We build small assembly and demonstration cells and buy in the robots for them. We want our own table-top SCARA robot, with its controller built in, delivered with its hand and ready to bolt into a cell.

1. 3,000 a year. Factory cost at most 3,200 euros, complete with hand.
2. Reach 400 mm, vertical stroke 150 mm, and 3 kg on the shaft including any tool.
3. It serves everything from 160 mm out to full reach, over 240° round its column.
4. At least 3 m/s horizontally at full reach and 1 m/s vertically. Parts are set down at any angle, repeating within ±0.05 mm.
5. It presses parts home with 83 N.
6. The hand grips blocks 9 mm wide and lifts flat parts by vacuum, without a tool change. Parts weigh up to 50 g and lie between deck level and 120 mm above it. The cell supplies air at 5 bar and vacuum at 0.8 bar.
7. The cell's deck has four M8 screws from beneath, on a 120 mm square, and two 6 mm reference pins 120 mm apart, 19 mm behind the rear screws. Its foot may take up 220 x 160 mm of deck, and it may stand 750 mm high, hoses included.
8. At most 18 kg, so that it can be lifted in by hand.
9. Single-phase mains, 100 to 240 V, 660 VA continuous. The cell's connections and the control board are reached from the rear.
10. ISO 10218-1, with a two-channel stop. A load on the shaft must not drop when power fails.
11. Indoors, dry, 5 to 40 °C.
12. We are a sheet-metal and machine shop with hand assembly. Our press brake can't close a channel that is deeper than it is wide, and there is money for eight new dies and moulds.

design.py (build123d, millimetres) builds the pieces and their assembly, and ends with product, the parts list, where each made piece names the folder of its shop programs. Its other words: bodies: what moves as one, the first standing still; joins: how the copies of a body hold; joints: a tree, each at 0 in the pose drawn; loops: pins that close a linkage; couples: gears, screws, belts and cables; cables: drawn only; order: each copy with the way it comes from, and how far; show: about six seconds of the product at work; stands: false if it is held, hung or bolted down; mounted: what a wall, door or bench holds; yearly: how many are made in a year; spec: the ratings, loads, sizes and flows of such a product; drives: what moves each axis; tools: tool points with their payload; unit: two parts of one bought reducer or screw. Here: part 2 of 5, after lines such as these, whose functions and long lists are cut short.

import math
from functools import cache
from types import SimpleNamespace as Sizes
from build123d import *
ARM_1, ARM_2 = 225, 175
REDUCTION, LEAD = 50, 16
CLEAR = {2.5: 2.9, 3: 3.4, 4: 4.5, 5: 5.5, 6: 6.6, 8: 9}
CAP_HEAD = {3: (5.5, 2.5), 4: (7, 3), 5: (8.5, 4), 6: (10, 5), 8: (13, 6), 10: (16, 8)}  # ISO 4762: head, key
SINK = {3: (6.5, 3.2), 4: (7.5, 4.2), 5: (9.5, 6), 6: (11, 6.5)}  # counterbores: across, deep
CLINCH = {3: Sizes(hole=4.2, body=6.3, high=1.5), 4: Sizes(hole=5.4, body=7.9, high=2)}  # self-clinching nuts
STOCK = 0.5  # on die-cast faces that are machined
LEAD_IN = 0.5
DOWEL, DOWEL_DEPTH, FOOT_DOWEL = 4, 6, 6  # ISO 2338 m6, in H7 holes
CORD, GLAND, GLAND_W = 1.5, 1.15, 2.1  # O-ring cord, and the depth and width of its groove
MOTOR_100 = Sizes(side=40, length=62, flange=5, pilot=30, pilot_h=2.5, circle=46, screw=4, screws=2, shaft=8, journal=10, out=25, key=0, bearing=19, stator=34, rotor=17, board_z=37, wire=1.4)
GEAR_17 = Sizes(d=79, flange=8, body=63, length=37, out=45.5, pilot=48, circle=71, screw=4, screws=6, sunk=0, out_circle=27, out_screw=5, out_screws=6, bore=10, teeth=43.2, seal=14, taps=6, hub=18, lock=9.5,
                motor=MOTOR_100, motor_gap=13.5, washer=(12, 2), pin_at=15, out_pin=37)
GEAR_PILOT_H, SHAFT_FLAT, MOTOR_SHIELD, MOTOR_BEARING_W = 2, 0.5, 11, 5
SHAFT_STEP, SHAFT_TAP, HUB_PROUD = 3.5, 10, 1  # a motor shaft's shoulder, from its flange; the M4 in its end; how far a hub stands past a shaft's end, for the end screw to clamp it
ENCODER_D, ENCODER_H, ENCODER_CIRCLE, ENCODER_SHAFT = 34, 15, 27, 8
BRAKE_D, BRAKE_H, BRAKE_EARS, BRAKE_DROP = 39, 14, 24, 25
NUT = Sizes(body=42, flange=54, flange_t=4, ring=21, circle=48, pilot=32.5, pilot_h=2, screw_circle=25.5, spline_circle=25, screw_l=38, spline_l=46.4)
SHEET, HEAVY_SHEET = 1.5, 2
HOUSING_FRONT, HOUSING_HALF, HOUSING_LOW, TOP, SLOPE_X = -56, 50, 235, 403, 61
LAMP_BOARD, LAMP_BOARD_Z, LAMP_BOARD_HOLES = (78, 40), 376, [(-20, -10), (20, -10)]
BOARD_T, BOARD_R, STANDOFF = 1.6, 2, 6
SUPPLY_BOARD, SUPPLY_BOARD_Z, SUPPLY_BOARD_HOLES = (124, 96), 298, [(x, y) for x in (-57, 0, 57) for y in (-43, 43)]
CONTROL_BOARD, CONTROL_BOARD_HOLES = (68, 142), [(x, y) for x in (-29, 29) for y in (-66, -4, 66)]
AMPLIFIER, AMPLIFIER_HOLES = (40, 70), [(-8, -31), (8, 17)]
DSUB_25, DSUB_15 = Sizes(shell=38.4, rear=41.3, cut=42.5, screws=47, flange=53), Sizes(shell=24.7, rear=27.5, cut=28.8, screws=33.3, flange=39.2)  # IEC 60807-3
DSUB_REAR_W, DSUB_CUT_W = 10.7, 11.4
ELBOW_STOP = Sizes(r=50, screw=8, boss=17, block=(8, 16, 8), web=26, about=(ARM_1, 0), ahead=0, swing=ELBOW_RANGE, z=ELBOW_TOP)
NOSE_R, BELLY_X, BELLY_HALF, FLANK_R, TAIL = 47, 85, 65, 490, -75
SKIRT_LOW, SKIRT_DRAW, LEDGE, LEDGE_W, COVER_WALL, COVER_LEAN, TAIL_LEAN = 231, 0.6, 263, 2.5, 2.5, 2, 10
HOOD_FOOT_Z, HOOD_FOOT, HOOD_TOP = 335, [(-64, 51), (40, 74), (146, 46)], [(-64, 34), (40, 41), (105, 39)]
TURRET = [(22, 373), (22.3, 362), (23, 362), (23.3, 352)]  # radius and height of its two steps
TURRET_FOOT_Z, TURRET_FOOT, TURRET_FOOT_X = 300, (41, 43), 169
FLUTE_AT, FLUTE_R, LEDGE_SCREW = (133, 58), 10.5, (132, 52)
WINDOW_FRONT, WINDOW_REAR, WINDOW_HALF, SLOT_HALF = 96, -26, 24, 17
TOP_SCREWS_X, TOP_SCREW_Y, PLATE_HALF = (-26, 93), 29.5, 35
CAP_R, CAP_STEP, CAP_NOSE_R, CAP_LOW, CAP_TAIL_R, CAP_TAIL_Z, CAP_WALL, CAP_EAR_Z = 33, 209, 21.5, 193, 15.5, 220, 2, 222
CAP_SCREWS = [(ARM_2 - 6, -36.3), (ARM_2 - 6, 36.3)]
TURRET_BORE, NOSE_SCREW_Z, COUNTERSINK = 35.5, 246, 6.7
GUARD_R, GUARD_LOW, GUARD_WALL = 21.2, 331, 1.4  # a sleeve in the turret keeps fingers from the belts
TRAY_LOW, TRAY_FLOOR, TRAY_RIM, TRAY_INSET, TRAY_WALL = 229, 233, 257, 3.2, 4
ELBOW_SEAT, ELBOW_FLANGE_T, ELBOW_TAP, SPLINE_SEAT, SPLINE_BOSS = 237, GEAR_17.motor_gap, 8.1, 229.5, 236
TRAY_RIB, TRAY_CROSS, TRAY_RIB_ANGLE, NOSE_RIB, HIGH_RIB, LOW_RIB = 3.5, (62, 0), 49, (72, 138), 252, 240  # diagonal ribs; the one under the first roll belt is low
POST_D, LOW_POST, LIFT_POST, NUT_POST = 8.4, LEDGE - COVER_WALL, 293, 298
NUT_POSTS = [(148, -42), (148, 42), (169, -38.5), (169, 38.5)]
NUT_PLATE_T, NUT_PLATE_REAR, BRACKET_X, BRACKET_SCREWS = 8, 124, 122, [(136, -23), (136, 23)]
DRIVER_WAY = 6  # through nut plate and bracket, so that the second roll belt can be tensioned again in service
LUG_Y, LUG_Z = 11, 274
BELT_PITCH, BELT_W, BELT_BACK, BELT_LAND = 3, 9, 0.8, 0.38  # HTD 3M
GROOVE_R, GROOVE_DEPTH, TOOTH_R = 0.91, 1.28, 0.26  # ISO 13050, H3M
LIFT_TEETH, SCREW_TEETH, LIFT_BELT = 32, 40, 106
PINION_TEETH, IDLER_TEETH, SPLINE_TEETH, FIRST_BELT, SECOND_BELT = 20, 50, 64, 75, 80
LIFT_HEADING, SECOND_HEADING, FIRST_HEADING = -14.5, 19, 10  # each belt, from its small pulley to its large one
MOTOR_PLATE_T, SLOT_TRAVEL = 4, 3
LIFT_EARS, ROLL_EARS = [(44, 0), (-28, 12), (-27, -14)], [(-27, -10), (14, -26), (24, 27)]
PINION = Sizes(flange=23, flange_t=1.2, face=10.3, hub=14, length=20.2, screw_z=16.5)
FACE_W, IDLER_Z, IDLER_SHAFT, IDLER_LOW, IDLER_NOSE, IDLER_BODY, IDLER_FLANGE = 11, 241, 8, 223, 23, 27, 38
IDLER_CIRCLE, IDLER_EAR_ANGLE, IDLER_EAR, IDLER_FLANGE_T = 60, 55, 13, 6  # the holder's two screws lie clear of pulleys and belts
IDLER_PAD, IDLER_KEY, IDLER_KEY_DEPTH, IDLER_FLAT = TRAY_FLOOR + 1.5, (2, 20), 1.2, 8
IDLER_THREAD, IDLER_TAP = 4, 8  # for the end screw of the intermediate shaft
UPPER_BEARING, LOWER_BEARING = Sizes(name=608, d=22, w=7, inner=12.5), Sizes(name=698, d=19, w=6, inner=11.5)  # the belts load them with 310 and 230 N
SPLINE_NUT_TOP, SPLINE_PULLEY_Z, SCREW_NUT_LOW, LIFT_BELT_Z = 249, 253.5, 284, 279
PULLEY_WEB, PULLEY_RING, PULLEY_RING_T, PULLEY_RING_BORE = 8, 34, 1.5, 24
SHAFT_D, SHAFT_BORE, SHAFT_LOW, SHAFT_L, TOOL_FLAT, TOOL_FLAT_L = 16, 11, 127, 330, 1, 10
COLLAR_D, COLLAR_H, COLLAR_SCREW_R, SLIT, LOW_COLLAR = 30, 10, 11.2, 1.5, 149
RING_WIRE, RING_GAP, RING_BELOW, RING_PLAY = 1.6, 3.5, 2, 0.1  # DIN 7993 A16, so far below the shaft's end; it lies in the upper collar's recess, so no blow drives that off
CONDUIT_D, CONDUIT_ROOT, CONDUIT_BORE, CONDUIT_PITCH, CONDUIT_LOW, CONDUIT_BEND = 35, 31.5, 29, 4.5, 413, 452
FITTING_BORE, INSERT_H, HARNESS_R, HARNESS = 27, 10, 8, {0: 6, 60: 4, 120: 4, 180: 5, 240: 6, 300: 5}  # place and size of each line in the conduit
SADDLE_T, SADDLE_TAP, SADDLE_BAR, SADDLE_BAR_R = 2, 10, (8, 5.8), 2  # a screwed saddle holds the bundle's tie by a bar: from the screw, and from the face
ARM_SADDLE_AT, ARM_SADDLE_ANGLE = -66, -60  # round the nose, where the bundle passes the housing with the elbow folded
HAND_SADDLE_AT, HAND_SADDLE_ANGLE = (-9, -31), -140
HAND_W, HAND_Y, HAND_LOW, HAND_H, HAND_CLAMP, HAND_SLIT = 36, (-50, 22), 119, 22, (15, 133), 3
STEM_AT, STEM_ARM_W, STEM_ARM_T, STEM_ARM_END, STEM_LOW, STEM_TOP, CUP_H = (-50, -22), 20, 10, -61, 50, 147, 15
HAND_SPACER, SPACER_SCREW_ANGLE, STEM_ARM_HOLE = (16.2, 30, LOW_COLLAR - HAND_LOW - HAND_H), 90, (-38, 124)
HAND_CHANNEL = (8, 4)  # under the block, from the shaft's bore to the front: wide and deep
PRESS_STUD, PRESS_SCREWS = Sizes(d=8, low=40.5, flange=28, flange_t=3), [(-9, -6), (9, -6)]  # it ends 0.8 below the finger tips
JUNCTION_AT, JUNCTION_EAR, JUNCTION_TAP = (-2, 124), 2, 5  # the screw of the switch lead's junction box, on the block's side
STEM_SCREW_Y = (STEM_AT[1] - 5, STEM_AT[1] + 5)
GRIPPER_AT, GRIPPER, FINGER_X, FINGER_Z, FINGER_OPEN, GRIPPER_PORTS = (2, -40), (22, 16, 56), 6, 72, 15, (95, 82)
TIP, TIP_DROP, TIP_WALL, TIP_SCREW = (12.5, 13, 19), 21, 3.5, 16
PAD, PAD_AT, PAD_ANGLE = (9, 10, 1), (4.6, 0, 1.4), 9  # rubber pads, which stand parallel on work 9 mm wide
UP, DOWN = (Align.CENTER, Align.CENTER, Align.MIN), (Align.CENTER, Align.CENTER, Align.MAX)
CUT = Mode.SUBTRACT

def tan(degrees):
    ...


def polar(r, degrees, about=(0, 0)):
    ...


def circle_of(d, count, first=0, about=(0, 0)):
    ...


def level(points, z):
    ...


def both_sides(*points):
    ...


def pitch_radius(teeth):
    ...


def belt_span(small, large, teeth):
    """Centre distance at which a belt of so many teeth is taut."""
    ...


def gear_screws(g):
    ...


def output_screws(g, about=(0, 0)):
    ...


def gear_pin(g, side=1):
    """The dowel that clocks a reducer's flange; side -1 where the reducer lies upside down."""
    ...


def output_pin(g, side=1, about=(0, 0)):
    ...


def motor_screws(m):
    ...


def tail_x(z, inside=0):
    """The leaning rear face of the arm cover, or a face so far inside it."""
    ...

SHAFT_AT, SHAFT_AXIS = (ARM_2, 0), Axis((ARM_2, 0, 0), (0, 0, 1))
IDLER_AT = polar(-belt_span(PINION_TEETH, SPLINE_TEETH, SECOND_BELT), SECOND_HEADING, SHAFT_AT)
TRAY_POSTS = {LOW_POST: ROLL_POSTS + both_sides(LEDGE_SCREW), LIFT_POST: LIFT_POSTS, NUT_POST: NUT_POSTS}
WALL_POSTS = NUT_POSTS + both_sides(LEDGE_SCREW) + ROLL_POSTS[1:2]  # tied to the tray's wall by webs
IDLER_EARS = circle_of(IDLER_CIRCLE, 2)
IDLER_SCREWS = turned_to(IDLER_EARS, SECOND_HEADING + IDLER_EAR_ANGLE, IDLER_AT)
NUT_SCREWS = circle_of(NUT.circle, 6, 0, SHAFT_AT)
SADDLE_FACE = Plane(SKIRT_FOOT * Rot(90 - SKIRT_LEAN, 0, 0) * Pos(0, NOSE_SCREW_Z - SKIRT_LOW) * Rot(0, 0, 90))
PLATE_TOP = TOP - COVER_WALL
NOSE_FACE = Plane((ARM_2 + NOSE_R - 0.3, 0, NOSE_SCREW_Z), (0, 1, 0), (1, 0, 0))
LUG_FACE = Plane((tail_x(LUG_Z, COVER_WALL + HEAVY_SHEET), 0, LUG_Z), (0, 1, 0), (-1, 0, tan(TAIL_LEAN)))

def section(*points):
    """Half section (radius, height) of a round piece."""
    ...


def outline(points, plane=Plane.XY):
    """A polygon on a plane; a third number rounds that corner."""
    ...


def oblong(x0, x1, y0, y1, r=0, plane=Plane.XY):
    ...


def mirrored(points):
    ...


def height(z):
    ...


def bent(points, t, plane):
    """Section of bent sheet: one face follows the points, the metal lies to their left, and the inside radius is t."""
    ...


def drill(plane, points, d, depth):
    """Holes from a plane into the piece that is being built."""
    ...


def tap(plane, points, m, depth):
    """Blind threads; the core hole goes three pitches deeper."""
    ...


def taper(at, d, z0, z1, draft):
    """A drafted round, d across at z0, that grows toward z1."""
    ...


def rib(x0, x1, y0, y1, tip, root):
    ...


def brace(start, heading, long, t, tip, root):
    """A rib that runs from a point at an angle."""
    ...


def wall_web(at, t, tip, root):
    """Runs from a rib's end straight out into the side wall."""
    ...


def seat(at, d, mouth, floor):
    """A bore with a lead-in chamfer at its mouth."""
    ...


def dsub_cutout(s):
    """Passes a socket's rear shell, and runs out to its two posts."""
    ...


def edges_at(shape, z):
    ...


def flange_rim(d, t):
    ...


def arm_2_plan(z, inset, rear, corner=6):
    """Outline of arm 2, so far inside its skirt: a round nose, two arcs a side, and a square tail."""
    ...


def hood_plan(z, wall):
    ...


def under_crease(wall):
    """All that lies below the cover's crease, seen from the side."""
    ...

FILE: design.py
@cache
def cover_form(wall):
    """The cover as a solid; with a wall, the room inside it."""
    ledge, top = LEDGE - wall, TOP - wall
    with BuildPart() as form:
        extrude(under_crease(wall), 80, both=True)
        loft([hood_plan(z, wall) for z in (HOOD_FOOT_Z - wall, top)], ruled=True)
        loft([arm_2_plan(z, LEDGE_W + 0.5 + wall + (z - LEDGE) * tan(COVER_LEAN), tail_x(z, wall), 7 - wall) for z in (ledge - 1, TOP + 1)], ruled=True, mode=Mode.INTERSECT)
        fillet(edges_at(form.part, top), 3.2 - wall)
        for x, y in both_sides(FLUTE_AT):
            lean = math.copysign((TOP - LEDGE) * tan(0.4), -y)
            add(Solid.make_loft([Wire.make_circle(r + wall, Plane((x, y + shift, z), (0, y, 0), (0, 0, 1))) for r, shift, z in ((FLUTE_R, 0, ledge - 2), (FLUTE_R + 1.4, lean, TOP))], True), mode=CUT)
        with BuildPart() as skirt:
            loft([arm_2_plan(z, wall + k, TAIL + wall + k, 8 - wall) for z, k in ((SKIRT_LOW, 0), (ledge, SKIRT_DRAW))], ruled=True)
            if not wall:
                fillet(edges_at(skirt.part, ledge), 1.5)
        with BuildSketch(Plane((TURRET_FOOT_X, 0, TURRET_FOOT_Z - wall), (0, 1, 0), (0, 0, 1))):
            Ellipse(TURRET_FOOT[0] - wall, TURRET_FOOT[1] - wall)
        with BuildSketch(Plane((ARM_2, 0, TURRET[-1][1] - wall / 4), (0, 1, 0), (0, 0, 1))):
            Circle(TURRET[-1][0] + 0.7 - wall)
        loft(ruled=True)
        steps = [(TURRET[0][0] - wall, TURRET[0][1] - wall), (TURRET[-1][0] - wall, TURRET[-1][1] - 2)] if wall else TURRET
        revolve(Pos(SHAFT_AT) * section((0, steps[0][1]), *steps, (0, steps[-1][1])), SHAFT_AXIS)
        if wall:
            r, z = steps[-1]
            revolve(Pos(SHAFT_AT) * section((GUARD_R, GUARD_LOW), (GUARD_R + GUARD_WALL, GUARD_LOW), (r + 2.2, z), (r + 2.2, steps[0][1]), *steps), SHAFT_AXIS, mode=CUT)
    return form.part


@cache
def cover_moulding():
    with BuildPart() as cover:
        add(cover_form(0))
        add(cover_form(COVER_WALL), mode=CUT)
        loft([oblong(WINDOW_REAR - k, WINDOW_FRONT + k, -WINDOW_HALF - k, WINDOW_HALF + k, 5, height(z)) for z, k in ((PLATE_TOP - 1, 0), (TOP + 1, 0.3))], ruled=True, mode=CUT)
        loft([oblong(TAIL + COVER_WALL + 1, 0, -SLOT_HALF - k, SLOT_HALF + k, 0, height(z)) for z, k in ((LEDGE + 4, -1), (TOP + 1, 1.4))], ruled=True, mode=CUT)
        drill(height(TURRET[0][1]), [SHAFT_AT], TURRET_BORE, COVER_WALL)
        drill(height(LEDGE), both_sides(LEDGE_SCREW), CLEAR[4], COVER_WALL)
        drill(height(TOP), both_sides(*[(x, TOP_SCREW_Y) for x in TOP_SCREWS_X]), CLEAR[4], COVER_WALL)
    return cover.part


def make_arm_cover():
    r, hole = COUNTERSINK / 2, CLEAR[3] / 2
    with BuildPart() as cover:
        add(cover_moulding())
        add(NOSE_FACE * Solid.revolve(section((0, 0.5), (r + 0.5, 0.5), (hole, hole - r), (hole, -4), (0, -4)), 360, Axis.Z), mode=CUT)
        drill(SADDLE_FACE.offset(1), [(0, 0)], CLEAR[4], COVER_WALL + 2)
    return cover.part


def cap_plan(z, inset):
    """A circle round the shaft and a smaller one round the intermediate shaft, joined by their tangents."""
    r, tail = CAP_R - inset, CAP_TAIL_R - inset
    back, spread = SECOND_HEADING + 180, math.degrees(math.acos((r - tail) / math.dist(SHAFT_AT, IDLER_AT)))
    with BuildSketch(height(z)) as plan:
        with BuildLine():
            nose = ThreePointArc([polar(r, back + a, SHAFT_AT) for a in (spread, 180, -spread)])
            end = ThreePointArc([polar(tail, back + a, IDLER_AT) for a in (-spread, 0, spread)])
            Line(nose @ 1, end @ 0)
            Line(end @ 1, nose @ 0)
        make_face()
    return plan.sketch.face()


@cache
def cap_form(wall):
    with BuildPart() as form:
        loft([cap_plan(z, wall + (TRAY_LOW - z) * tan(2)) for z in (CAP_STEP, TRAY_LOW)], ruled=True)
        side = [(100, CAP_TAIL_Z + 2 + wall), (140, CAP_TAIL_Z - 7 + wall, 60), (220, CAP_STEP + 3 + wall), (220, TRAY_LOW + 1), (100, TRAY_LOW + 1)]
        extrude(outline(side, Plane.XZ), 50, both=True, mode=Mode.INTERSECT)
        r = CAP_NOSE_R - wall
        nose = section((0, CAP_LOW + wall), (r - 1.2, CAP_LOW + wall), (r - 0.4, CAP_LOW + wall + 0.8), (r, CAP_STEP + wall / 2), (r + 7, CAP_STEP + 5 + wall), (0, CAP_STEP + 5 + wall))
        revolve(Pos(SHAFT_AT) * nose, SHAFT_AXIS)
        if not wall:
            add([taper(at, 10, CAP_EAR_Z, TRAY_LOW, 2) for at in CAP_SCREWS])
    return form.part


@cache
def make_nut_cap():
    with BuildPart() as cap:
        add(cap_form(0))
        add(cap_form(CAP_WALL), mode=CUT)
        drill(height(CAP_LOW + CAP_WALL), [SHAFT_AT], COLLAR_D + 2, CAP_WALL)
        add([taper(at, CLEAR[3], CAP_EAR_Z, TRAY_LOW, 1) for at in CAP_SCREWS], mode=CUT)
    return cap.part


@cache
def tray_casting():
    lean = (TRAY_RIM - TRAY_LOW) * tan(1.5)
    with BuildPart() as casting:
        loft([arm_2_plan(z, k, TAIL + k) for z, k in ((TRAY_LOW, TRAY_INSET), (TRAY_RIM, TRAY_INSET + lean))], ruled=True)
        with BuildPart(mode=CUT) as room:
            loft([arm_2_plan(z, k, TAIL + k, 4) for z, k in ((TRAY_FLOOR, TRAY_INSET + TRAY_WALL + lean), (TRAY_RIM + 1, TRAY_INSET + TRAY_WALL - 0.2))], ruled=True)
            fillet(edges_at(room.part, TRAY_FLOOR), 2)
            add([rib(x - 3.3, x + 3.7, *sorted((y, 2 * y)), TRAY_RIM + 1, TRAY_LOW) for x, y in WALL_POSTS], mode=CUT)
            a, (reach, nose) = TRAY_RIB_ANGLE, NOSE_RIB
            for start, heading, long, top in ((polar(-80, a, TRAY_CROSS), a, 160, HIGH_RIB), (TRAY_CROSS, 180 - a, 80, HIGH_RIB), (TRAY_CROSS, -a, 80, LOW_RIB),
                                              (polar(NUT.flange / 2, nose, SHAFT_AT), nose, reach - NUT.flange / 2, HIGH_RIB)):
                add(brace(start, heading, long, TRAY_RIB, top, TRAY_LOW), mode=CUT)
            add(wall_web(polar(reach, nose, SHAFT_AT), TRAY_RIB, HIGH_RIB, TRAY_LOW), mode=CUT)
        add(rib(TAIL + 6, -38, -1.5, 1.5, TRAY_FLOOR + 2.5, TRAY_LOW + 1))
        add(taper((0, 0), GEAR_17.d + 2, ELBOW_SEAT + STOCK, TRAY_LOW + 1, 5))
        add(taper(SHAFT_AT, NUT.flange + 3, SPLINE_BOSS, TRAY_LOW + 1, 5))
        add(taper(IDLER_AT, IDLER_FLANGE + 2, IDLER_PAD + STOCK, TRAY_LOW + 1, 5))
        add([taper(at, IDLER_EAR, IDLER_PAD + STOCK, TRAY_LOW + 1, 5) for at in IDLER_SCREWS])
        add(taper((ELBOW_STOP.r, 0), ELBOW_STOP.boss, LOW_RIB, TRAY_LOW + 1, 5))
        add([taper(at, POST_D, z + STOCK, TRAY_LOW + 1, 0.7) for z, posts in TRAY_POSTS.items() for at in posts])
        add(taper((ARM_2 + NOSE_R - TRAY_INSET - 3.4, 0), 7, NOSE_SCREW_Z + 5, TRAY_LOW, 0.7))  # the nose screw draws the cover onto this boss
        add(taper(polar(NOSE_R - TRAY_INSET - 4.4, ARM_SADDLE_AT, SHAFT_AT), 9, NOSE_SCREW_Z + 5, TRAY_LOW, 0.7))  # and the saddle's screw onto this one
        for y in (-LUG_Y, LUG_Y):  # lugs for the connector plate's leg
            low, top = TRAY_RIM - 1, LUG_Z + 6
            face = lambda z: tail_x(z, COVER_WALL + HEAVY_SHEET)
            loft([oblong(x, face(top) + 5 + k, y - 4 - k, y + 4 + k, 0, height(z)) for x, z, k in ((face(low) - 0.6, TRAY_LOW + 1, 1), (face(low), low, 0.5), (face(top), top, 0))], ruled=True)
        for at, d in (((0, 0), GEAR_17.body - 1.6), (SHAFT_AT, NUT.body - 1.6), (IDLER_AT, IDLER_BODY + SLOT_TRAVEL + 0.5)):
            add(taper(at, d, TRAY_LOW, ELBOW_SEAT + 1, 3), mode=CUT)
        add(taper((ELBOW_STOP.r, 0), ELBOW_STOP.screw - 2, TRAY_LOW, LOW_RIB, 1), mode=CUT)
    return casting.part


def make_arm_tray():
    under = Plane((0, 0, TRAY_LOW), (1, 0, 0), (0, 0, -1))
    with BuildPart() as tray:
        add(tray_casting())
        drill(height(ELBOW_SEAT + 1), [(0, 0)], GEAR_17.d + 3, 1)
        drill(height(IDLER_PAD + 1), [IDLER_AT], IDLER_FLANGE + 3, 1)
        drill(height(IDLER_PAD + 1), IDLER_SCREWS, IDLER_EAR + 1, 1)
        add(seat((0, 0), GEAR_17.body, ELBOW_SEAT, TRAY_LOW), mode=CUT)
        drill(under, [SHAFT_AT], NUT.flange + 1, SPLINE_SEAT - TRAY_LOW)
        add(seat(SHAFT_AT, NUT.body, SPLINE_SEAT, SPLINE_BOSS), mode=CUT)
        for z, posts in TRAY_POSTS.items():
            drill(height(z + 1), posts, POST_D + 1, 1)
            tap(height(z), posts, 4, 10)
        drill(height(ELBOW_SEAT), gear_screws(GEAR_17), GEAR_17.screw, 9)
        drill(height(ELBOW_SEAT), gear_pin(GEAR_17, -1), DOWEL, 9)
        drill(under, [(ELBOW_STOP.r, 0)], ELBOW_STOP.screw, LOW_RIB - TRAY_LOW)
        drill(height(ELBOW_SEAT), NUT_SCREWS, 3, 9)
        drill(height(ELBOW_SEAT), IDLER_SCREWS, 4, 9)
        tap(under, [(x, -y) for x, y in CAP_SCREWS], 3, 6)
        drill(NOSE_FACE, [(0, 0)], 3, 11)
        drill(SADDLE_FACE.offset(-COVER_WALL), [(0, 0)], 4, SADDLE_TAP)
        drill(LUG_FACE, [(-LUG_Y, 0), (LUG_Y, 0)], 4, 9)
    return tray.part


def make_conduit():
    """Corrugated conduit: up from the shoulder axis, over in a half circle, and down the elbow axis."""
    r, leg = ARM_1 / 2, CONDUIT_BEND - CONDUIT_LOW
    length = 2 * leg + math.pi * r
    ribs = round(length / CONDUIT_PITCH)

    def ring(s, d):
        turn = min(max(s - leg, 0) / r, math.pi)
        z = CONDUIT_LOW + min(s, length - s, leg) + r * math.sin(turn)
        return Wire.make_circle(d / 2, Plane((r - r * math.cos(turn), 0, z), (0, 1, 0), (math.sin(turn), 0, math.cos(turn))))

    waves = [((k + u) * length / ribs, d) for k in range(ribs) for u, d in ((0, CONDUIT_ROOT), (0.25, CONDUIT_D), (0.75, CONDUIT_D))] + [(length, CONDUIT_ROOT)]
    with BuildPart() as conduit:
        add(Solid.make_loft([ring(s, d) for s, d in waves], True))
        with BuildLine(Plane.XZ) as way:
            Line((0, CONDUIT_LOW - 1), (0, CONDUIT_BEND))
            ThreePointArc((0, CONDUIT_BEND), (r, CONDUIT_BEND + r), (ARM_1, CONDUIT_BEND))
            Line((ARM_1, CONDUIT_BEND), (ARM_1, CONDUIT_LOW - 1))
        with BuildSketch(height(CONDUIT_LOW - 1)):
            Circle(CONDUIT_BORE / 2)
        sweep(path=way.line, mode=CUT)
    return conduit.part


TOOL_PORT_X, BUTTON_AT, ARM_AIR = 37, (65, 12), [(65, -11), (86, -11), (86, 12)]


def make_connector_plate():
    """Closes the cover's top and rear openings from inside, and carries the conduit, tool socket, button and air fittings."""
    t, low = HEAVY_SHEET, LUG_Z - 8
    top = height(PLATE_TOP)
    with BuildPart() as plate:
        extrude(bent([(0, PLATE_TOP), (tail_x(PLATE_TOP, COVER_WALL), PLATE_TOP), (tail_x(low, COVER_WALL), low)], t, Plane.XZ), SLOT_HALF + 5, both=True)
        extrude(oblong(TOP_SCREWS_X[0] - 7, TOP_SCREWS_X[1] + 6, -PLATE_HALF, PLATE_HALF, 5, top), -t)
        extrude(Pos(TOOL_PORT_X, 0, PLATE_TOP) * dsub_cutout(DSUB_15), -t, mode=CUT)
        drill(top, [(0, 0)], 32.4, t)  # M32 conduit fitting
        drill(top, ARM_AIR + [BUTTON_AT], 12.3, t)
        drill(top, both_sides((TOP_SCREWS_X[0], TOP_SCREW_Y)), CLINCH[4].hole, t)
        drill(top, both_sides((TOP_SCREWS_X[1], TOP_SCREW_Y)), CLEAR[4], t)
        drill(LUG_FACE.offset(t + 1), [(-LUG_Y, 0), (LUG_Y, 0)], CLEAR[4], t + 2)
    return plate.part


def make_connector_bracket():
    """Stands on the nut plate and holds up the connector plate's front."""
    t, foot, top = HEAVY_SHEET, NUT_POST + NUT_PLATE_T + HEAVY_SHEET, PLATE_TOP - HEAVY_SHEET
    with BuildPart() as bracket:
        extrude(bent([(143, foot), (BRACKET_X, foot), (BRACKET_X, 362), (100, top), (TOP_SCREWS_X[1] - 7, top)], t, Plane.XZ), PLATE_HALF, both=True)
        extrude(oblong(7 - TOP_SCREW_Y, TOP_SCREW_Y - 7, 335, TOP + 9, 5, Plane.YZ.offset(80)), 50, mode=CUT)
        drill(height(foot), BRACKET_SCREWS, CLEAR[4], t)
        drill(height(foot), IDLER_SCREWS[:1], DRIVER_WAY, t)
        drill(height(top), both_sides((TOP_SCREWS_X[1], TOP_SCREW_Y)), CLINCH[4].hole, t)
    return bracket.part


def make_nut_plate():
    """Carries the ball screw nut's bearing on four posts of the tray."""
    top = height(NUT_POST + NUT_PLATE_T)
    with BuildPart() as plate:
        extrude(outline(mirrored([(206, 16, 10), (173, 42.5, 5), (156, 46.5, 20), (144, 46.5, 4), (NUT_PLATE_REAR, 27, 5)]), height(NUT_POST)), NUT_PLATE_T, dir=(0, 0, 1))
        add(seat(SHAFT_AT, NUT.body, NUT_POST + NUT_PLATE_T, NUT_POST), mode=CUT)
        drill(top, NUT_POSTS, CLEAR[4], NUT_PLATE_T)
        drill(top, NUT_SCREWS, 3, NUT_PLATE_T)
        drill(top, BRACKET_SCREWS, 4, NUT_PLATE_T)
        drill(top, IDLER_SCREWS[:1], DRIVER_WAY, NUT_PLATE_T)
    return plate.part


def motor_plate(rim, ears, m3=()):
    """Its slots run along the belt, for tensioning."""
    with BuildPart() as plate:
        with BuildSketch():
            add(outline([(x, y, 4) for x, y in rim]))
            with Locations(ears):
                SlotCenterToCenter(SLOT_TRAVEL, CLEAR[4], mode=CUT)
            Circle(MOTOR_100.pilot / 2 + 0.2, mode=CUT)
        extrude(amount=MOTOR_PLATE_T)
        drill(height(MOTOR_PLATE_T), motor_screws(MOTOR_100), 4, MOTOR_PLATE_T)
        if m3:
            drill(height(MOTOR_PLATE_T), m3, 3, MOTOR_PLATE_T)
    return plate.part


def make_lift_motor_plate():
    return motor_plate([(51, -6), (51, 6), (22, 22), (6, 29), (-6, 29), (-35, 19), (-35, -21), (-6, -29), (6, -29), (22, -21)], LIFT_EARS, both_sides((0, BRAKE_EARS)))


def make_roll_motor_plate():
    return motor_plate([(31, 32.5), (17.5, 32.5), (11, 21), (-20, 21), (-34, -5), (-34, -16), (-20, -23), (6, -32), (22, -32), (22, 10), (31, 19)], ROLL_EARS)


def tip_radius(teeth):
    return pitch_radius(teeth) - BELT_LAND


def pulley_section(teeth):
    with BuildSketch() as wheel:
        Circle(tip_radius(teeth))
        with PolarLocations(tip_radius(teeth) - GROOVE_DEPTH + GROOVE_R, teeth):
            Circle(GROOVE_R, mode=CUT)
        fillet(wheel.vertices(), TOOTH_R)
    return wheel.sketch.face().outer_wire()


def cut_teeth(teeth, top, width):
    extrude(Pos(0, 0, top) * Face(Wire.make_circle(tip_radius(teeth) + 1), [pulley_section(teeth)]), width, dir=(0, 0, -1), mode=CUT)


def hub_keyway():
    """DIN 6885, for the intermediate shaft's key."""
    return oblong(0, IDLER_SHAFT / 2 + 1, -IDLER_KEY[0] / 2, IDLER_KEY[0] / 2)


def nut_pilot():
    r = NUT.pilot / 2
    return [(SHAFT_D / 2 + 1, NUT.pilot_h), (r, NUT.pilot_h), (r, 0.3), (r + 0.3, 0)]


def screw_pulley_profile(r):
    return [(r, 0), (r, FACE_W + NUT.pilot_h), (SHAFT_D / 2 + 1, FACE_W + NUT.pilot_h)] + nut_pilot()


def spline_pulley_profile(r):
    low, web = SPLINE_PULLEY_Z - SPLINE_NUT_TOP + NUT.pilot_h, NUT.pilot_h + PULLEY_WEB + 2
    return [(20, 0), (20, low), (r, low), (r, low + FACE_W), (24, low + FACE_W), (24, web), (SHAFT_D / 2 + 1, web)] + nut_pilot()


def idler_pulley_profile(r):
    b, top = IDLER_SHAFT / 2, FACE_W + 0.5
    return [(5.3, 0), (5.8, 0.5), (r, 0.5), (r, top), (b + 0.3, top), (b, top - 0.3), (b, 0.3), (b + 0.3, 0)]


def lift_pulley_profile(r):
    """From the hub's end: hub, teeth between two seats for the rings, and the stub that carries the brake disc."""
    s, a = PULLEY_RING_BORE / 2 + 0.04, 9
    b, end = a + FACE_W, BRAKE_DROP + BRAKE_H - 1
    return [(7.5, 0), (8, 0.5), (8, a - 2), (s - 0.3, a - 2), (s, a - 1.7), (s, a), (r, a), (r, b), (s, b), (s, b + 1.7), (s - 0.3, b + 2), (7, b + 2), (7, b + 7), (4, b + 7), (4, end - 0.5), (3.5, end)]


LIFT_PULLEY_BORE, LIFT_PULLEY_SCREW, BRAKE_FLAT = 23, 3.5, (3, 10)


def make_screw_pulley():
    with BuildPart() as pulley:
        revolve(section(*screw_pulley_profile(tip_radius(SCREW_TEETH))), Axis.Z)
        cut_teeth(SCREW_TEETH, 20, 20)
        drill(height(20), circle_of(NUT.screw_circle, 4), CLEAR[3], 20)
    return pulley.part


def make_spline_pulley():
    with BuildPart() as pulley:
        revolve(section(*spline_pulley_profile(tip_radius(SPLINE_TEETH))), Axis.Z)
        cut_teeth(SPLINE_TEETH, 20, 20)
        drill(height(20), circle_of(NUT.spline_circle, 4), CLEAR[3], 20)
    return pulley.part


def make_idler_pulley():
    with BuildPart() as pulley:
        revolve(section(*idler_pulley_profile(tip_radius(IDLER_TEETH))), Axis.Z)
        cut_teeth(IDLER_TEETH, 20, 20)
        extrude(hub_keyway(), 20, mode=CUT)
    return pulley.part


def make_lift_pulley():
    profile, b = lift_pulley_profile(tip_radius(LIFT_TEETH)), MOTOR_100.shaft / 2
    end = profile[-1][1]
    with BuildPart() as pulley:
        revolve(section(*profile, (0, end), (0, LIFT_PULLEY_BORE + 1), (b - 0.1, LIFT_PULLEY_BORE + 1), (b - 0.1, LIFT_PULLEY_BORE), (b, LIFT_PULLEY_BORE), (b, 0.3), (b + 0.3, 0)), Axis.Z)
        cut_teeth(LIFT_TEETH, 30, 30)
        drill(Plane.YZ.offset(9), [(0, LIFT_PULLEY_SCREW)], 3, 9)
        extrude(oblong(BRAKE_FLAT[0], 5, -4, 4, 0, height(end)), -BRAKE_FLAT[1], mode=CUT)  # the flat that drives the brake disc
    return pulley.part


def ring_profile(bore, d, h, lead=0.3):
    return [(d / 2, 0), (d / 2, h), (bore / 2, h), (bore / 2, lead), (bore / 2 + lead, 0)]


def ring(bore, d, h, lead=0.1):
    with BuildPart() as piece:
        revolve(section(*ring_profile(bore, d, h, lead)), Axis.Z)
    return piece.part


def make_pulley_ring():
    return ring(PULLEY_RING_BORE, PULLEY_RING, PULLEY_RING_T, 0.3)


IDLER_SEAT, HOLDER_GRIP, IDLER_END = 8.009, 0.01, 7.98  # m5 and N7 for the bearings, which have C3 clearance, and f7 for the pulleys
IDLER_SPAN, PINION_Z = IDLER_Z - IDLER_LOW, IDLER_Z + FACE_W + 0.5
IDLER_L, IDLER_KEY_Z = PINION_Z + PINION.length - HUB_PROUD - IDLER_LOW, PINION_Z - IDLER_LOW

IDLER_SPACER = IDLER_SPAN - UPPER_BEARING.w - LOWER_BEARING.w
HOLDER_STEP, HOLDER_SEAT, HOLDER_TOP = TRAY_LOW + 0.5 - IDLER_LOW, IDLER_PAD - IDLER_LOW, IDLER_PAD + IDLER_FLANGE_T - IDLER_LOW
IDLER_PROFILE = [(5.2, -1.5), (5.2, 0), (IDLER_SEAT / 2, 0), (IDLER_SEAT / 2, IDLER_SPAN - 0.5), (IDLER_END / 2, IDLER_SPAN), (IDLER_END / 2, IDLER_L - LEAD_IN), (IDLER_END / 2 - LEAD_IN, IDLER_L)]


def holder_flange():
    return outline([(46, 0, IDLER_EAR / 2), (0, 21, IDLER_FLANGE / 2), (-46, 0, IDLER_EAR / 2), (0, -21, IDLER_FLANGE / 2)], height(HOLDER_SEAT))


def make_idler_holder():
    """Takes a 608 and a 698 bearing. Its slots run along the second roll belt, for tensioning."""
    with BuildPart() as holder:
        revolve(section((0, 0), (IDLER_NOSE / 2, 0), (IDLER_NOSE / 2, HOLDER_STEP), (IDLER_BODY / 2, HOLDER_STEP), (IDLER_BODY / 2, HOLDER_SEAT), (0, HOLDER_SEAT)), Axis.Z)
        extrude(holder_flange(), IDLER_FLANGE_T, dir=(0, 0, 1))
        drill(height(HOLDER_TOP), [(0, 0)], LOWER_BEARING.d - 2, HOLDER_TOP)
        drill(height(HOLDER_TOP), [(0, 0)], UPPER_BEARING.d - 2, UPPER_BEARING.w + 0.5)
        add([seat((0, 0), LOWER_BEARING.d - HOLDER_GRIP, 0, LOWER_BEARING.w), seat((0, 0), UPPER_BEARING.d - HOLDER_GRIP, HOLDER_TOP, IDLER_SPAN - UPPER_BEARING.w)], mode=CUT)
        with BuildSketch(height(HOLDER_SEAT)):
            with Locations(IDLER_EARS):
                SlotCenterToCenter(SLOT_TRAVEL, CLEAR[4], rotation=-IDLER_EAR_ANGLE)
        extrude(amount=IDLER_FLANGE_T, mode=CUT)
    return holder.part


def make_idler_shaft():
    """One key joins pulley and pinion, and the end screw clamps them face to face, so they reverse without play."""
    r = IDLER_SHAFT / 2
    with BuildPart() as shaft:
        revolve(section((0, -1.5), *IDLER_PROFILE, (0, IDLER_L)), Axis.Z)
        tap(height(IDLER_L), [(0, 0)], IDLER_THREAD, IDLER_TAP)
        extrude(oblong(-r - 1, SHAFT_FLAT - r, -r, r, 0, height(IDLER_L)), -IDLER_FLAT, mode=CUT)
        with BuildSketch(Plane.YZ.offset(r - IDLER_KEY_DEPTH)):  # DIN 6885
            with Locations((0, IDLER_KEY_Z)):
                SlotOverall(IDLER_KEY[1], IDLER_KEY[0], rotation=90)
        extrude(amount=2, mode=CUT)
    return shaft.part


RECESS_R, RECESS_H = (SHAFT_D + RING_WIRE) / 2 + RING_PLAY, RING_BELOW + RING_WIRE / 2
COLLAR = flange_rim(COLLAR_D, COLLAR_H) + [(SHAFT_D / 2 + 0.3, COLLAR_H), (SHAFT_D / 2, COLLAR_H - 0.3), (SHAFT_D / 2, RECESS_H), (RECESS_R, RECESS_H), (RECESS_R, 0.3), (RECESS_R + 0.3, 0)]
COLLAR_HEAD = 4.5


def make_stop_collar():
    at = [(COLLAR_SCREW_R, COLLAR_H / 2)]
    with BuildPart() as collar:
        revolve(section(*COLLAR), Axis.Z)
        extrude(oblong(0, COLLAR_D, -SLIT / 2, SLIT / 2), COLLAR_H, mode=CUT)
        drill(Plane.XZ.offset(20), at, SINK[4][0], 20 - COLLAR_HEAD)
        drill(Plane.XZ.offset(20), at, CLEAR[4], 20)
        drill(Plane.XZ, at, 4, 20)
    return collar.part


# ---- Hand

GRIPPER_SCREWS = circle_of(12, 2, 0, GRIPPER_AT)
STEM_SCREWS = [(y, HAND_LOW + STEM_ARM_T / 2) for y in STEM_SCREW_Y]
CLOCK_SCREW = (0, SHAFT_LOW + TOOL_FLAT_L / 2)  # bears on the shaft's flat, so the hand goes on at one angle
JUNCTION_FACE = Plane((-HAND_W / 2, *JUNCTION_AT), (0, -1, 0), (-1, 0, 0))
STEM_ARM_SIDE = Plane((STEM_ARM_HOLE[0], STEM_AT[1] + STEM_ARM_W / 2, STEM_ARM_HOLE[1]), z_dir=(0, 1, 0))
TIP_HOLE, PAD_SEAT = [(TIP_SCREW - TIP_DROP, 0)], Pos(PAD_AT) * Rot(0, PAD_ANGLE, 0)


def make_hand_block():
    side, top = Plane.YZ.offset(HAND_W / 2), HAND_LOW + HAND_H
    with BuildPart() as block:
        extrude(oblong(-HAND_W / 2, HAND_W / 2, *HAND_Y, 1, height(HAND_LOW)), HAND_H)
        add(seat((0, 0), SHAFT_D, top, SHAFT_LOW), mode=CUT)  # 16 H7, for the shaft's end
        drill(height(top), [(0, 0)], SHAFT_BORE, HAND_H)
        extrude(oblong(-HAND_SLIT / 2, HAND_SLIT / 2, 0, 30, 0, height(HAND_LOW)), HAND_H, mode=CUT)
        extrude(oblong(-HAND_CHANNEL[0] / 2, HAND_CHANNEL[0] / 2, 0, 30, 0, height(HAND_LOW)), HAND_CHANNEL[1], mode=CUT)
        drill(side, [HAND_CLAMP], *SINK[5])
        drill(side, [HAND_CLAMP], CLEAR[5], HAND_W / 2)
        drill(side, [HAND_CLAMP], 5, HAND_W)
        drill(side, [CLOCK_SCREW], 4, HAND_W / 2)
        drill(side, STEM_SCREWS, CLEAR[4], HAND_W)
        drill(side, STEM_SCREWS, *SINK[4])
        drill(height(top), GRIPPER_SCREWS, CLEAR[3], HAND_H)
        drill(height(top), GRIPPER_SCREWS, *SINK[3])
        tap(height(top), [HAND_SADDLE_AT], 4, 8)
        tap(JUNCTION_FACE, [(0, 0)], 3, JUNCTION_TAP)
        tap(Plane((0, 0, HAND_LOW), (1, 0, 0), (0, 0, -1)), [(x, -y) for x, y in PRESS_SCREWS], 3, 6)
    return block.part


def make_press_stud():
    """Presses parts home, on the shaft's axis."""
    r, f, low, foot = PRESS_STUD.d / 2, PRESS_STUD.flange / 2, PRESS_STUD.low, HAND_LOW - PRESS_STUD.flange_t
    with BuildPart() as stud:
        revolve(section((0, low), (r - LEAD_IN, low), (r, low + LEAD_IN), (r, foot), (f, foot), (f, HAND_LOW), (0, HAND_LOW)), Axis.Z)
        drill(height(HAND_LOW), PRESS_SCREWS, CLEAR[3], PRESS_STUD.flange_t)
    return stud.part


def make_stem_arm():
    with BuildPart() as arm:
        extrude(oblong(STEM_ARM_END, -HAND_W / 2, STEM_AT[1] - STEM_ARM_W / 2, STEM_AT[1] + STEM_ARM_W / 2, 1, height(HAND_LOW)), STEM_ARM_T)
        drill(height(HAND_LOW + STEM_ARM_T), [STEM_AT], 10.3, STEM_ARM_T)
        tap(Plane.YZ.offset(-HAND_W / 2), STEM_SCREWS, 4, 10)
        drill(STEM_ARM_SIDE, [(0, 0)], CLEAR[3], STEM_ARM_W)
    return arm.part


def tip_form():
    high, wide, long = TIP
    return Solid.make_loft([oblong(-long / 2 + k, long / 2 - k, -wide / 2 + k, wide / 2 - k, 1.5, height(z)).outer_wire() for z, k in ((0, 0.25), (high, 0))], True)


def make_finger_tip():
    """A channel that fits over a gripper finger; it lies on its gripping face."""
    high, wide, long = TIP
    with BuildPart() as tip:
        add(tip_form())
        loft([oblong(-long, long / 2 - 3 + k, -3.1 - k, 3.1 + k, 1, height(z)) for z, k in ((TIP_WALL, 0), (high, 0.2))], ruled=True, mode=CUT)
        extrude(PAD_SEAT * oblong(-PAD[0] / 2, long, -wide, wide), -TIP_WALL, mode=CUT)
        drill(height(TIP_WALL), TIP_HOLE, CLEAR[2.5], TIP_WALL)
        drill(height(2.1), TIP_HOLE, 5.6, 2.1)
    return tip.part


def make_finger_pad():
    with BuildPart() as pad:
        Box(*PAD, align=DOWN)
    return pad.part


# ---- Circuit boards

def board(size, holes):
    with BuildPart() as piece:
        with BuildSketch():
            RectangleRounded(*size, BOARD_R)
        extrude(amount=BOARD_T)
        drill(height(BOARD_T), holes, 3.2, BOARD_T)
    return piece.part


def make_control_board():
    return board(CONTROL_BOARD, CONTROL_BOARD_HOLES)


def make_supply_board():
    return board(SUPPLY_BOARD, SUPPLY_BOARD_HOLES)


def make_amplifier_board():
    return board(AMPLIFIER, AMPLIFIER_HOLES)


def make_lamp_board():
    return board(LAMP_BOARD, LAMP_BOARD_HOLES)


# ---- Bought drive units. A motor's flange lies on z = 0 with the shaft below; its amplifier is on its +x side.

def amplifier_holes(m):
    return [(y, m.board_z + z) for y, z in AMPLIFIER_HOLES]


def make_motor_case(m):
    r, b, s, n, w = m.journal / 2 + 0.3, m.bearing / 2, m.stator / 2, MOTOR_SHIELD, MOTOR_BEARING_W
    with BuildPart() as case:
        extrude(oblong(-m.side / 2, m.side / 2, -m.side / 2, m.side / 2, 4), m.length)
        Cylinder(m.pilot / 2, m.pilot_h, align=DOWN)
        with BuildSketch(height(m.flange)):
            with PolarLocations(m.circle / 2 + 10, 4, 45):
                SlotCenterToCenter(20, CAP_HEAD[m.screw][0] + 1.2)
        extrude(amount=m.length, mode=CUT)
        room = [(r, -5), (r, n - w), (b, n - w), (b, n), (s, n), (s, m.length - n), (b, m.length - n), (b, m.length - n + w), (r, m.length - n + w), (r, m.length)]
        revolve(section((0, -5), *room, (0, m.length)), Axis.Z, mode=CUT)
        drill(height(m.flange), motor_screws(m), CLEAR[m.screw], m.flange)
        drill(height(m.length), circle_of(ENCODER_CIRCLE, 2, 90), 3, 7)
        drill(Plane.YZ.offset(m.side / 2), amplifier_holes(m), 3, 7.5)
    return case.part


def make_motor_stator(m):
    a, b, z0, z1 = m.rotor / 2 + 0.4, m.stator / 2, MOTOR_SHIELD + 1, m.length - MOTOR_SHIELD - 1
    with BuildPart() as stator:
        revolve(section((a + 2, z0), (b - 2, z0), (b - 1, z0 + 5), (b, z0 + 5), (b, z1 - 5), (b - 1, z1 - 5), (b - 2, z1), (a + 2, z1), (a + 1, z1 - 5), (a, z1 - 5), (a, z0 + 5), (a + 1, z0 + 5)), Axis.Z)
    return stator.part


def make_motor_bearing(m):
    return ring(m.journal + 0.06, m.bearing, MOTOR_BEARING_W)


def make_motor_rotor(m):
    r, j, e, n, end = m.shaft / 2, m.journal / 2, ENCODER_SHAFT / 2 - 1, MOTOR_SHIELD + 0.05, m.length + 8
    with BuildPart() as rotor:
        revolve(section((0, SHAFT_TAP - m.out), (2, SHAFT_TAP - m.out), (2, -m.out), (r - 0.5, -m.out), (r, 0.5 - m.out), (r, -SHAFT_STEP), (j, -SHAFT_STEP), (j, n), (j + 1.5, n), (j + 1.5, n + 6),
                        (m.rotor / 2, n + 6), (m.rotor / 2, m.length - n - 6), (j + 1.5, m.length - n - 6), (j + 1.5, m.length - n), (j, m.length - n), (j, m.length), (e, m.length), (e, end), (0, end)), Axis.Z)
        extrude(oblong(r - SHAFT_FLAT, r + 1, -r, r, 0, height(-m.out)), m.out - 4.5, mode=CUT)
        if m.key:
            extrude(oblong(-r - 2, 3 - r, -m.key / 2, m.key / 2, 0, height(-21)), 16)
    return rotor.part


def make_encoder():
    with BuildPart() as encoder:
        revolve(section((10, 0), (ENCODER_D / 2, 0), (ENCODER_D / 2, ENCODER_H - 0.5), (ENCODER_D / 2 - 0.5, ENCODER_H), (0, ENCODER_H), (0, 10), (10, 10)), Axis.Z)
        extrude(oblong(12, 20, -5, 5, 1, height(4)), 8)  # its keyed socket
        drill(height(ENCODER_H), circle_of(ENCODER_CIRCLE, 2, 90), CLEAR[3], ENCODER_H)
    return encoder.part


def make_encoder_disc():
    e = ENCODER_SHAFT / 2 - 1
    with BuildPart() as disc:
        revolve(section((e, 0.5), (6, 0.5), (6, 3), (4.5, 3), (4.5, 7), (9.5, 7), (9.5, 8), (e, 8)), Axis.Z)
    return disc.part


# A reducer's flange lies on z = 0 and its output faces up.

def make_rigid_spline(g):
    r, p = g.teeth / 2 + 0.1, g.pilot / 2
    with BuildPart() as spline:
        revolve(section((r, -GEAR_PILOT_H), (p - 0.5, -GEAR_PILOT_H), (p, 0.5 - GEAR_PILOT_H), (p, 0), *flange_rim(g.d, g.flange), (r, g.flange)), Axis.Z)
        drill(height(g.flange), gear_screws(g), CLEAR[g.screw], g.flange)
        drill(height(g.flange), gear_pin(g), DOWEL, g.flange)
        if g.sunk:
            drill(height(g.flange), gear_screws(g), 9.2, g.sunk)
        if g.taps:
            drill(height(g.flange), circle_of(g.circle, g.taps), g.screw, g.flange)
    return spline.part


def make_output_bearing(g):
    """Outer ring of the crossed roller bearing, which also encloses the cup."""
    cup, r, top = g.teeth / 2 + 1.5, g.out / 2 + 0.1, g.length - 3
    with BuildPart() as bearing:
        revolve(section((cup, g.flange), (g.body / 2, g.flange), (g.body / 2, top - 1), (g.body / 2 - 0.6, top), (r, top), (r, top - 1.5), (r + 4, top - 5.5), (r, top - 9.5), (r, top - 11), (cup, top - 11)), Axis.Z)
    return bearing.part


def make_output_ring(g):
    r, top, s = g.out / 2, g.length - 3, g.seal / 2
    with BuildPart() as output:
        revolve(section((g.bore / 2, top - 10), (r, top - 10), (r, top - 9.5), (r + 4, top - 5.5), (r, top - 1.5), (r, g.length - 0.5), (r - 0.5, g.length),
                        (s + 1.9, g.length), (s + 1.9, g.length - GLAND), (s - 0.2, g.length - GLAND), (s - 0.2, g.length), (g.bore / 2, g.length)), Axis.Z)
        drill(height(g.length), output_screws(g), g.out_screw, 11.8)
        drill(height(g.length), output_pin(g), DOWEL, DOWEL_DEPTH)
    return output.part


def make_flexspline(g):
    r, top = g.teeth / 2, g.length - 13
    with BuildPart() as cup:
        revolve(section((r - 0.8, 0), (r, 0), (r, g.flange), (r - 0.3, g.flange + 1), (r - 0.3, top - 2.5), (r - 1.8, top - 1), (r - 9, top - 1), (r - 9, top), (g.bore / 2, top),
                        (g.bore / 2, top - 4), (r - 9, top - 4), (r - 9, top - 1.5), (r - 2, top - 1.5), (r - 0.8, top - 2.7)), Axis.Z)
    return cup.part


def hub_end(g):
    return g.motor.out - g.motor_gap + HUB_PROUD


def make_wave_generator(g):
    """Its hub stands on the motor shaft's shoulder, which sets its depth in the cup."""
    b, r, top, foot = g.motor.shaft / 2, g.teeth / 2 - 0.9, g.lock - 2.5, SHAFT_STEP - g.motor_gap
    with BuildPart() as cam:
        revolve(section((b, foot), (g.hub / 2, foot), (g.hub / 2, 0.5), (r, 0.5), (r, top), (r - 1.3, top), (r - 1.3, top - 3), (r - 4.3, top - 3), (r - 4.3, top),
                        (g.hub / 2, top), (g.hub / 2, hub_end(g)), (b, hub_end(g))), Axis.Z)
        with Locations(level(circle_of(2 * r - 5.6, 17), top - 2.6)):  # the balls of its thin bearing
            Sphere(1.9)
        drill(Plane.YZ.offset(g.hub / 2), [(0, g.lock)], 3, g.hub / 2)
        if g.motor.key:
            extrude(oblong(-b - 2.3, 0, -g.motor.key / 2, g.motor.key / 2), 20, both=True, mode=CUT)
    return cam.part


def make_brake():
    """Hangs from z = 0 by two ears."""
    with BuildPart() as brake:
        with BuildSketch():
            SlotCenterToCenter(2 * BRAKE_EARS, 7.5, rotation=90)
        extrude(amount=-3)
        Cylinder(BRAKE_D / 2, BRAKE_H, align=DOWN)
        revolve(section((0, 0), (8, 0), (8, -3.9), (16, -3.9), (16, -6.1), (7, -6.1), (7, -BRAKE_H), (0, -BRAKE_H)), Axis.Z, mode=CUT)
        drill(Plane.XY, both_sides((0, BRAKE_EARS)), CLEAR[3], 3)
    return brake.part


def make_brake_disc():
    with BuildPart() as disc:
        revolve(section((4.02, -4), (15.5, -4), (15.5, -6), (6.5, -6), (6.5, -12), (4.02, -12)), Axis.Z)
        extrude(oblong(3.02, 5, -3, 3, 0, height(-12)), 8)
    return disc.part


def make_nut_bearing():
    """Flanged outer ring in which a nut turns; the flange's seat lies on z = 0."""
    r = NUT.pilot / 2 + 0.1
    races = [p for z in (13, 3) for p in ((r, z + 2), (r + 2, z), (r, z - 2))]
    with BuildPart() as bearing:
        revolve(section((r, -NUT.flange_t), (NUT.flange / 2, -NUT.flange_t), (NUT.flange / 2, 0), (NUT.body / 2, 0), (NUT.body / 2, NUT.ring - NUT.flange_t - 0.5),
                        (NUT.body / 2 - 0.5, NUT.ring - NUT.flange_t), (r, NUT.ring - NUT.flange_t), *races), Axis.Z)
        drill(Plane.XY, circle_of(NUT.circle, 6), CLEAR[3], NUT.flange_t)
    return bearing.part


SPLINE_NUT_END, SCREW_NUT_END = SPLINE_NUT_TOP - SPLINE_SEAT, NUT_POST + NUT_PLATE_T - SCREW_NUT_LOW


def make_nut(end, length, circle):
    r, b = NUT.pilot / 2, SHAFT_D / 2 + 0.03
    balls = [p for z in (3, 13) for p in ((r, z - 2), (r + 2, z), (r, z + 2))]
    with BuildPart() as nut:
        revolve(section((b, end - length), (r, end - length), *balls, (r, end - 0.5), (r - 0.5, end), (b, end)), Axis.Z)
        drill(height(end), circle_of(circle, 4), 3, 8)
    return nut.part


def make_spline_nut():
    with BuildPart() as nut:
        add(make_nut(SPLINE_NUT_END, NUT.spline_l, NUT.spline_circle))
        with Locations(level(circle_of(SHAFT_D + 0.8, 3, 60), SPLINE_NUT_END - 10)):  # its three rows of balls
            Cylinder(1.15, 30, align=DOWN)
    return nut.part


def make_shaft():
    """Hollow, 16 h7, with a flat for the tool and a groove for the upper collar's ring. Its right-hand ball track runs out at the top, and the three straight ones at both ends."""
    r = SHAFT_D / 2
    with BuildPart() as track:
        with BuildLine() as turn:
            Helix(LEAD, LEAD, r)
        sweep(section((r + 0.5, -1.5), (r - 0.7, -0.5), (r - 0.7, 0.5), (r + 0.5, 1.5)), path=turn.line, is_frenet=True)
    with BuildPart() as shaft:
        with BuildSketch(Plane.XZ.rotated((0, 0, 60))):
            add(outline(flange_rim(SHAFT_D, SHAFT_L) + [(SHAFT_BORE / 2, SHAFT_L), (SHAFT_BORE / 2, 0)]))
            with Locations((r + RING_PLAY, SHAFT_L - RING_BELOW)):
                Circle(RING_WIRE / 2 + RING_PLAY, mode=CUT)
        revolve()
        drill(height(SHAFT_L), circle_of(SHAFT_D + 0.8, 3, 60), 2.4, SHAFT_L)
        for z in range(36, SHAFT_L, LEAD):
            add(Pos(0, 0, z) * Rot(0, 0, 60) * track.part, mode=CUT)
        extrude(oblong(r - TOOL_FLAT, r + 1, -r, r), TOOL_FLAT_L, mode=CUT)
    return shaft.part


def make_snap_ring():
    gap = math.degrees(2 * math.asin(RING_GAP / SHAFT_D))
    with BuildPart() as snap_ring:
        Torus(SHAFT_D / 2, RING_WIRE / 2, major_angle=360 - gap, align=None)
    return snap_ring.part


def make_outer_race(b):
    return ring(b.inner + 0.1, b.d, b.w)


def make_inner_race(b):
    return ring(IDLER_SHAFT, b.inner, b.w)


def make_pinion():
    p = PINION
    r, f, top = tip_radius(PINION_TEETH), p.flange / 2, p.face + 2 * p.flange_t
    with BuildPart() as pinion:
        revolve(section((4, 0), (f, 0), (f, p.flange_t), (r, p.flange_t), (r, top - p.flange_t), (f, top - p.flange_t), (f, top), (p.hub / 2, top), (p.hub / 2, p.length), (4, p.length)), Axis.Z)
        cut_teeth(PINION_TEETH, top - p.flange_t, p.face)
        drill(Plane.YZ.offset(8), [(0, p.screw_z)], 3, 8)
        extrude(Rot(0, 0, 180) * hub_keyway(), p.length, mode=CUT)
    return pinion.part


def make_belt(small, large, teeth):
    """The small pulley is at the origin, the large one on +x. Its teeth are drawn on the free spans."""
    span = belt_span(small, large, teeth)
    lean = 90 + math.degrees(math.asin((pitch_radius(large) - pitch_radius(small)) / span))
    with BuildPart() as belt:
        with BuildSketch():
            for out, mode in ((BELT_BACK, Mode.ADD), (-BELT_LAND, CUT)):
                with BuildLine():
                    a = ThreePointArc([polar(pitch_radius(small) + out, t) for t in (lean, 180, -lean)])
                    b = ThreePointArc([polar(pitch_radius(large) + out, t, (span, 0)) for t in (-lean, 0, lean)])
                    Line(a @ 1, b @ 0)
                    Line(b @ 1, a @ 0)
                make_face(mode=mode)
            start = polar(tip_radius(small) + 0.1, lean)
            with Locations(both_sides(*[polar(s, lean - 90, start) for s in range(2 * BELT_PITCH, int(span * math.sin(math.radians(lean))) - 7, BELT_PITCH)])):
                Circle(GROOVE_R - 0.05)
        extrude(amount=BELT_W / 2, both=True)
    return belt.part


# ---- Bought fittings and electrics. Those for a panel sit on z = 0 and reach through it downward.

def hexagon(flats, z=0):
    return outline(circle_of(flats / math.cos(math.pi / 6), 6), height(z))


def make_conduit_fitting():
    with BuildPart() as fitting:
        revolve(section((0, -12), (16, -12), (16, 0), (18, 0), (18, 7), (19.5, 7), (19.5, 9), (0, 9)), Axis.Z)
        extrude(hexagon(41), 5.5)
        drill(height(9), [(0, 0)], FITTING_BORE, 21)
    return fitting.part


def make_harness_insert():
    """Grips each line where it leaves the conduit, so that twist and pull don't reach the plugs."""
    with BuildPart() as insert:
        Cylinder(FITTING_BORE / 2 + 0.2, INSERT_H, align=UP)
        for side, d in HARNESS.items():
            drill(height(INSERT_H), [polar(HARNESS_R, side)], d, INSERT_H)
    return insert.part


def make_conduit_swivel():
    low, r = CONDUIT_LOW - TOP, CONDUIT_D / 2 + 0.1
    catch = low + 3 * CONDUIT_PITCH
    with BuildPart() as swivel:
        revolve(section((18.1, 5.7), (22.5, 5.7), (22.5, 25), (20, 28), (r + 0.5, 28), (r, 27), (r, catch + 0.9), (r - 0.7, catch), (r - 0.7, catch - 0.4), (r, catch - 0.6), (r, low), (14, low),
                        (14, 9.1), (19.6, 9.1), (19.6, 6.9), (18.1, 6.9)), Axis.Z)
        with BuildSketch(height(10)):
            with PolarLocations(22.7, 12):
                Rectangle(2.4, 4.5)
        extrude(amount=20, mode=CUT)
    return swivel.part


def make_lock_nut(d, flats, h):
    with BuildPart() as nut:
        extrude(hexagon(flats), h)
        drill(height(h), [(0, 0)], d, h)
    return nut.part


def make_air_bulkhead(tube):
    r = tube / 2
    with BuildPart() as fitting:
        extrude(hexagon(14), 11)
        revolve(section((0, -12), (r + 2, -12), (r + 2, -10), (6, -10), (6, 11), (r + 1, 11), (r + 1, 13), (r + 2.8, 13), (r + 2.8, 14.5), (0, 14.5)), Axis.Z)
        drill(height(15), [(0, 0)], tube + 0.1, 30)
    return fitting.part


def make_button():
    with BuildPart() as button:
        revolve(section((0, -16), (4.5, -16), (4.5, -11), (6, -11), (6, 0), (7.5, 0), (7.5, 7), (5, 7), (5, 11), (4, 12), (0, 12)), Axis.Z)
    return button.part


def make_mode_key():
    with BuildPart() as switch:
        revolve(section((0, -26), (7, -26), (7, -12), (8, -12), (8, 0), (11, 0), (11, 5), (10, 6), (6, 6), (6, 9), (0, 9)), Axis.Z)
        extrude(oblong(-0.75, 0.75, 7, 9.5), -1.2)
        with Locations((0, 0, 9)):
            Box(1.6, 7, 12, align=DOWN, mode=CUT)
    return switch.part


def make_lamp():
    with BuildPart() as lamp:
        revolve(section((0, -26), (6.5, -26), (6.5, -14), (8, -14), (8, 0), (13, 0), (13, 3), (12, 4), (12, 12), (0, 12)), Axis.Z)
    return lamp.part


def make_lamp_lens():
    with BuildPart() as lens:
        with Locations((0, 0, 12)):
            Cylinder(10.5, 14, align=UP)
        fillet(edges_at(lens.part, 26), 8)
    return lens.part


def make_socket(s):
    """D-sub socket, long along y."""
    half = s.shell / 2
    with BuildPart() as socket:
        extrude(oblong(-6.3, 6.3, -s.flange / 2, s.flange / 2, 1), 1)
        extrude(outline([(-3.9, -half, 2), (3.9, 1.4 - half, 2), (3.9, half - 1.4, 2), (-3.9, half, 2)]), 7, dir=(0, 0, 1))
        extrude(oblong(-DSUB_REAR_W / 2, DSUB_REAR_W / 2, -s.rear / 2, s.rear / 2, 2.5), -8)
        drill(height(1), both_sides((0, s.screws / 2)), 3.1, 1)
    return socket.part


PLUG_EAR, PLUG_H = 23, 39


def make_plug(s):
    half = s.flange / 2
    hood = outline([(-half, 7), (half, 7), (half, PLUG_EAR), (half - 6.6, PLUG_EAR), (9, PLUG_H, 2), (-9, PLUG_H, 2), (6.6 - half, PLUG_EAR), (-half, PLUG_EAR)], Plane.YZ)
    with BuildPart() as plug:
        extrude(hood, 8, both=True)
        extrude(hood - offset(hood, -0.4, kind=Kind.INTERSECTION, mode=Mode.PRIVATE), 0.2, both=True, mode=CUT)  # the seam of its two shells
        with Locations((-8, 0, PLUG_EAR - 3), (8, 0, PLUG_EAR - 3)):  # a rib across each
            Box(1, 2 * half, 1)
        with BuildSketch(Plane.YZ.offset(8)):  # and the heads of their screws
            with GridLocations(14, 0, 2, 1), Locations((0, PLUG_EAR + 5)):
                Circle(2.2)
        extrude(amount=1)
        drill(height(PLUG_EAR), both_sides((0, s.screws / 2)), CLEAR[3], PLUG_EAR)
    return plug.part


def make_earth_lug():
    with BuildPart() as lug:
        extrude(oblong(-4, 13, -4, 4, 3), 0.8)
        extrude(oblong(7, 13, -3, 3, 1), 4)
        drill(height(0.8), [(0, 0)], 4.3, 0.8)
    return lug.part


def make_round_tie(r):
    with BuildPart() as tie:
        with BuildSketch():
            Circle(r + 1)
            Circle(r, mode=CUT)
            with Locations((r + 2.2, 0)):
                Rectangle(3.6, 5)
        extrude(amount=1.8, both=True)
    return tie.part


def make_tie_saddle():
    x, z = SADDLE_BAR
    with BuildPart() as saddle:
        extrude(oblong(-4.5, x + 2, -4.5, 4.5, 2), SADDLE_T)
        with Locations((x, 0, 0)):
            Box(3, 7, z + 1.2, align=UP)
        with Locations((x, 0, SADDLE_T)):
            Box(4, 4, z - 1.2 - SADDLE_T, align=UP, mode=CUT)
        drill(height(SADDLE_T), [(0, 0)], CLEAR[4], SADDLE_T)
    return saddle.part


def make_cable_tie(r, line):
    """Drawn closed round two things, with the smaller on +x."""
    lean = math.degrees(math.acos((r - line) / (r + line)))
    with BuildPart() as tie:
        with BuildSketch():
            for out, mode in ((1, Mode.ADD), (0, CUT)):
                with BuildLine():
                    a = ThreePointArc([polar(r + out, t) for t in (lean, 180, -lean)])
                    b = ThreePointArc([polar(line + out, t, (r + line, 0)) for t in (-lean, 0, lean)])
                    Line(a @ 1, b @ 0)
                    Line(b @ 1, a @ 0)
                make_face(mode=mode)
            with Locations((r + 2 * line + 2.2 if line > SADDLE_BAR_R else -r - 2.2, 0)):
                Rectangle(3.6, 5)
        extrude(amount=1.8, both=True)
    return tie.part


def make_coupler(mouth):
    with BuildPart() as coupler:
        revolve(section((0, -16), (11, -16), (11, 0), (13, 0), (13, 2), (12, 3), (0, 3)), Axis.Z)
        with Locations((0, 0, 3)):
            Box(*mouth, 11, align=DOWN, mode=CUT)
    return coupler.part
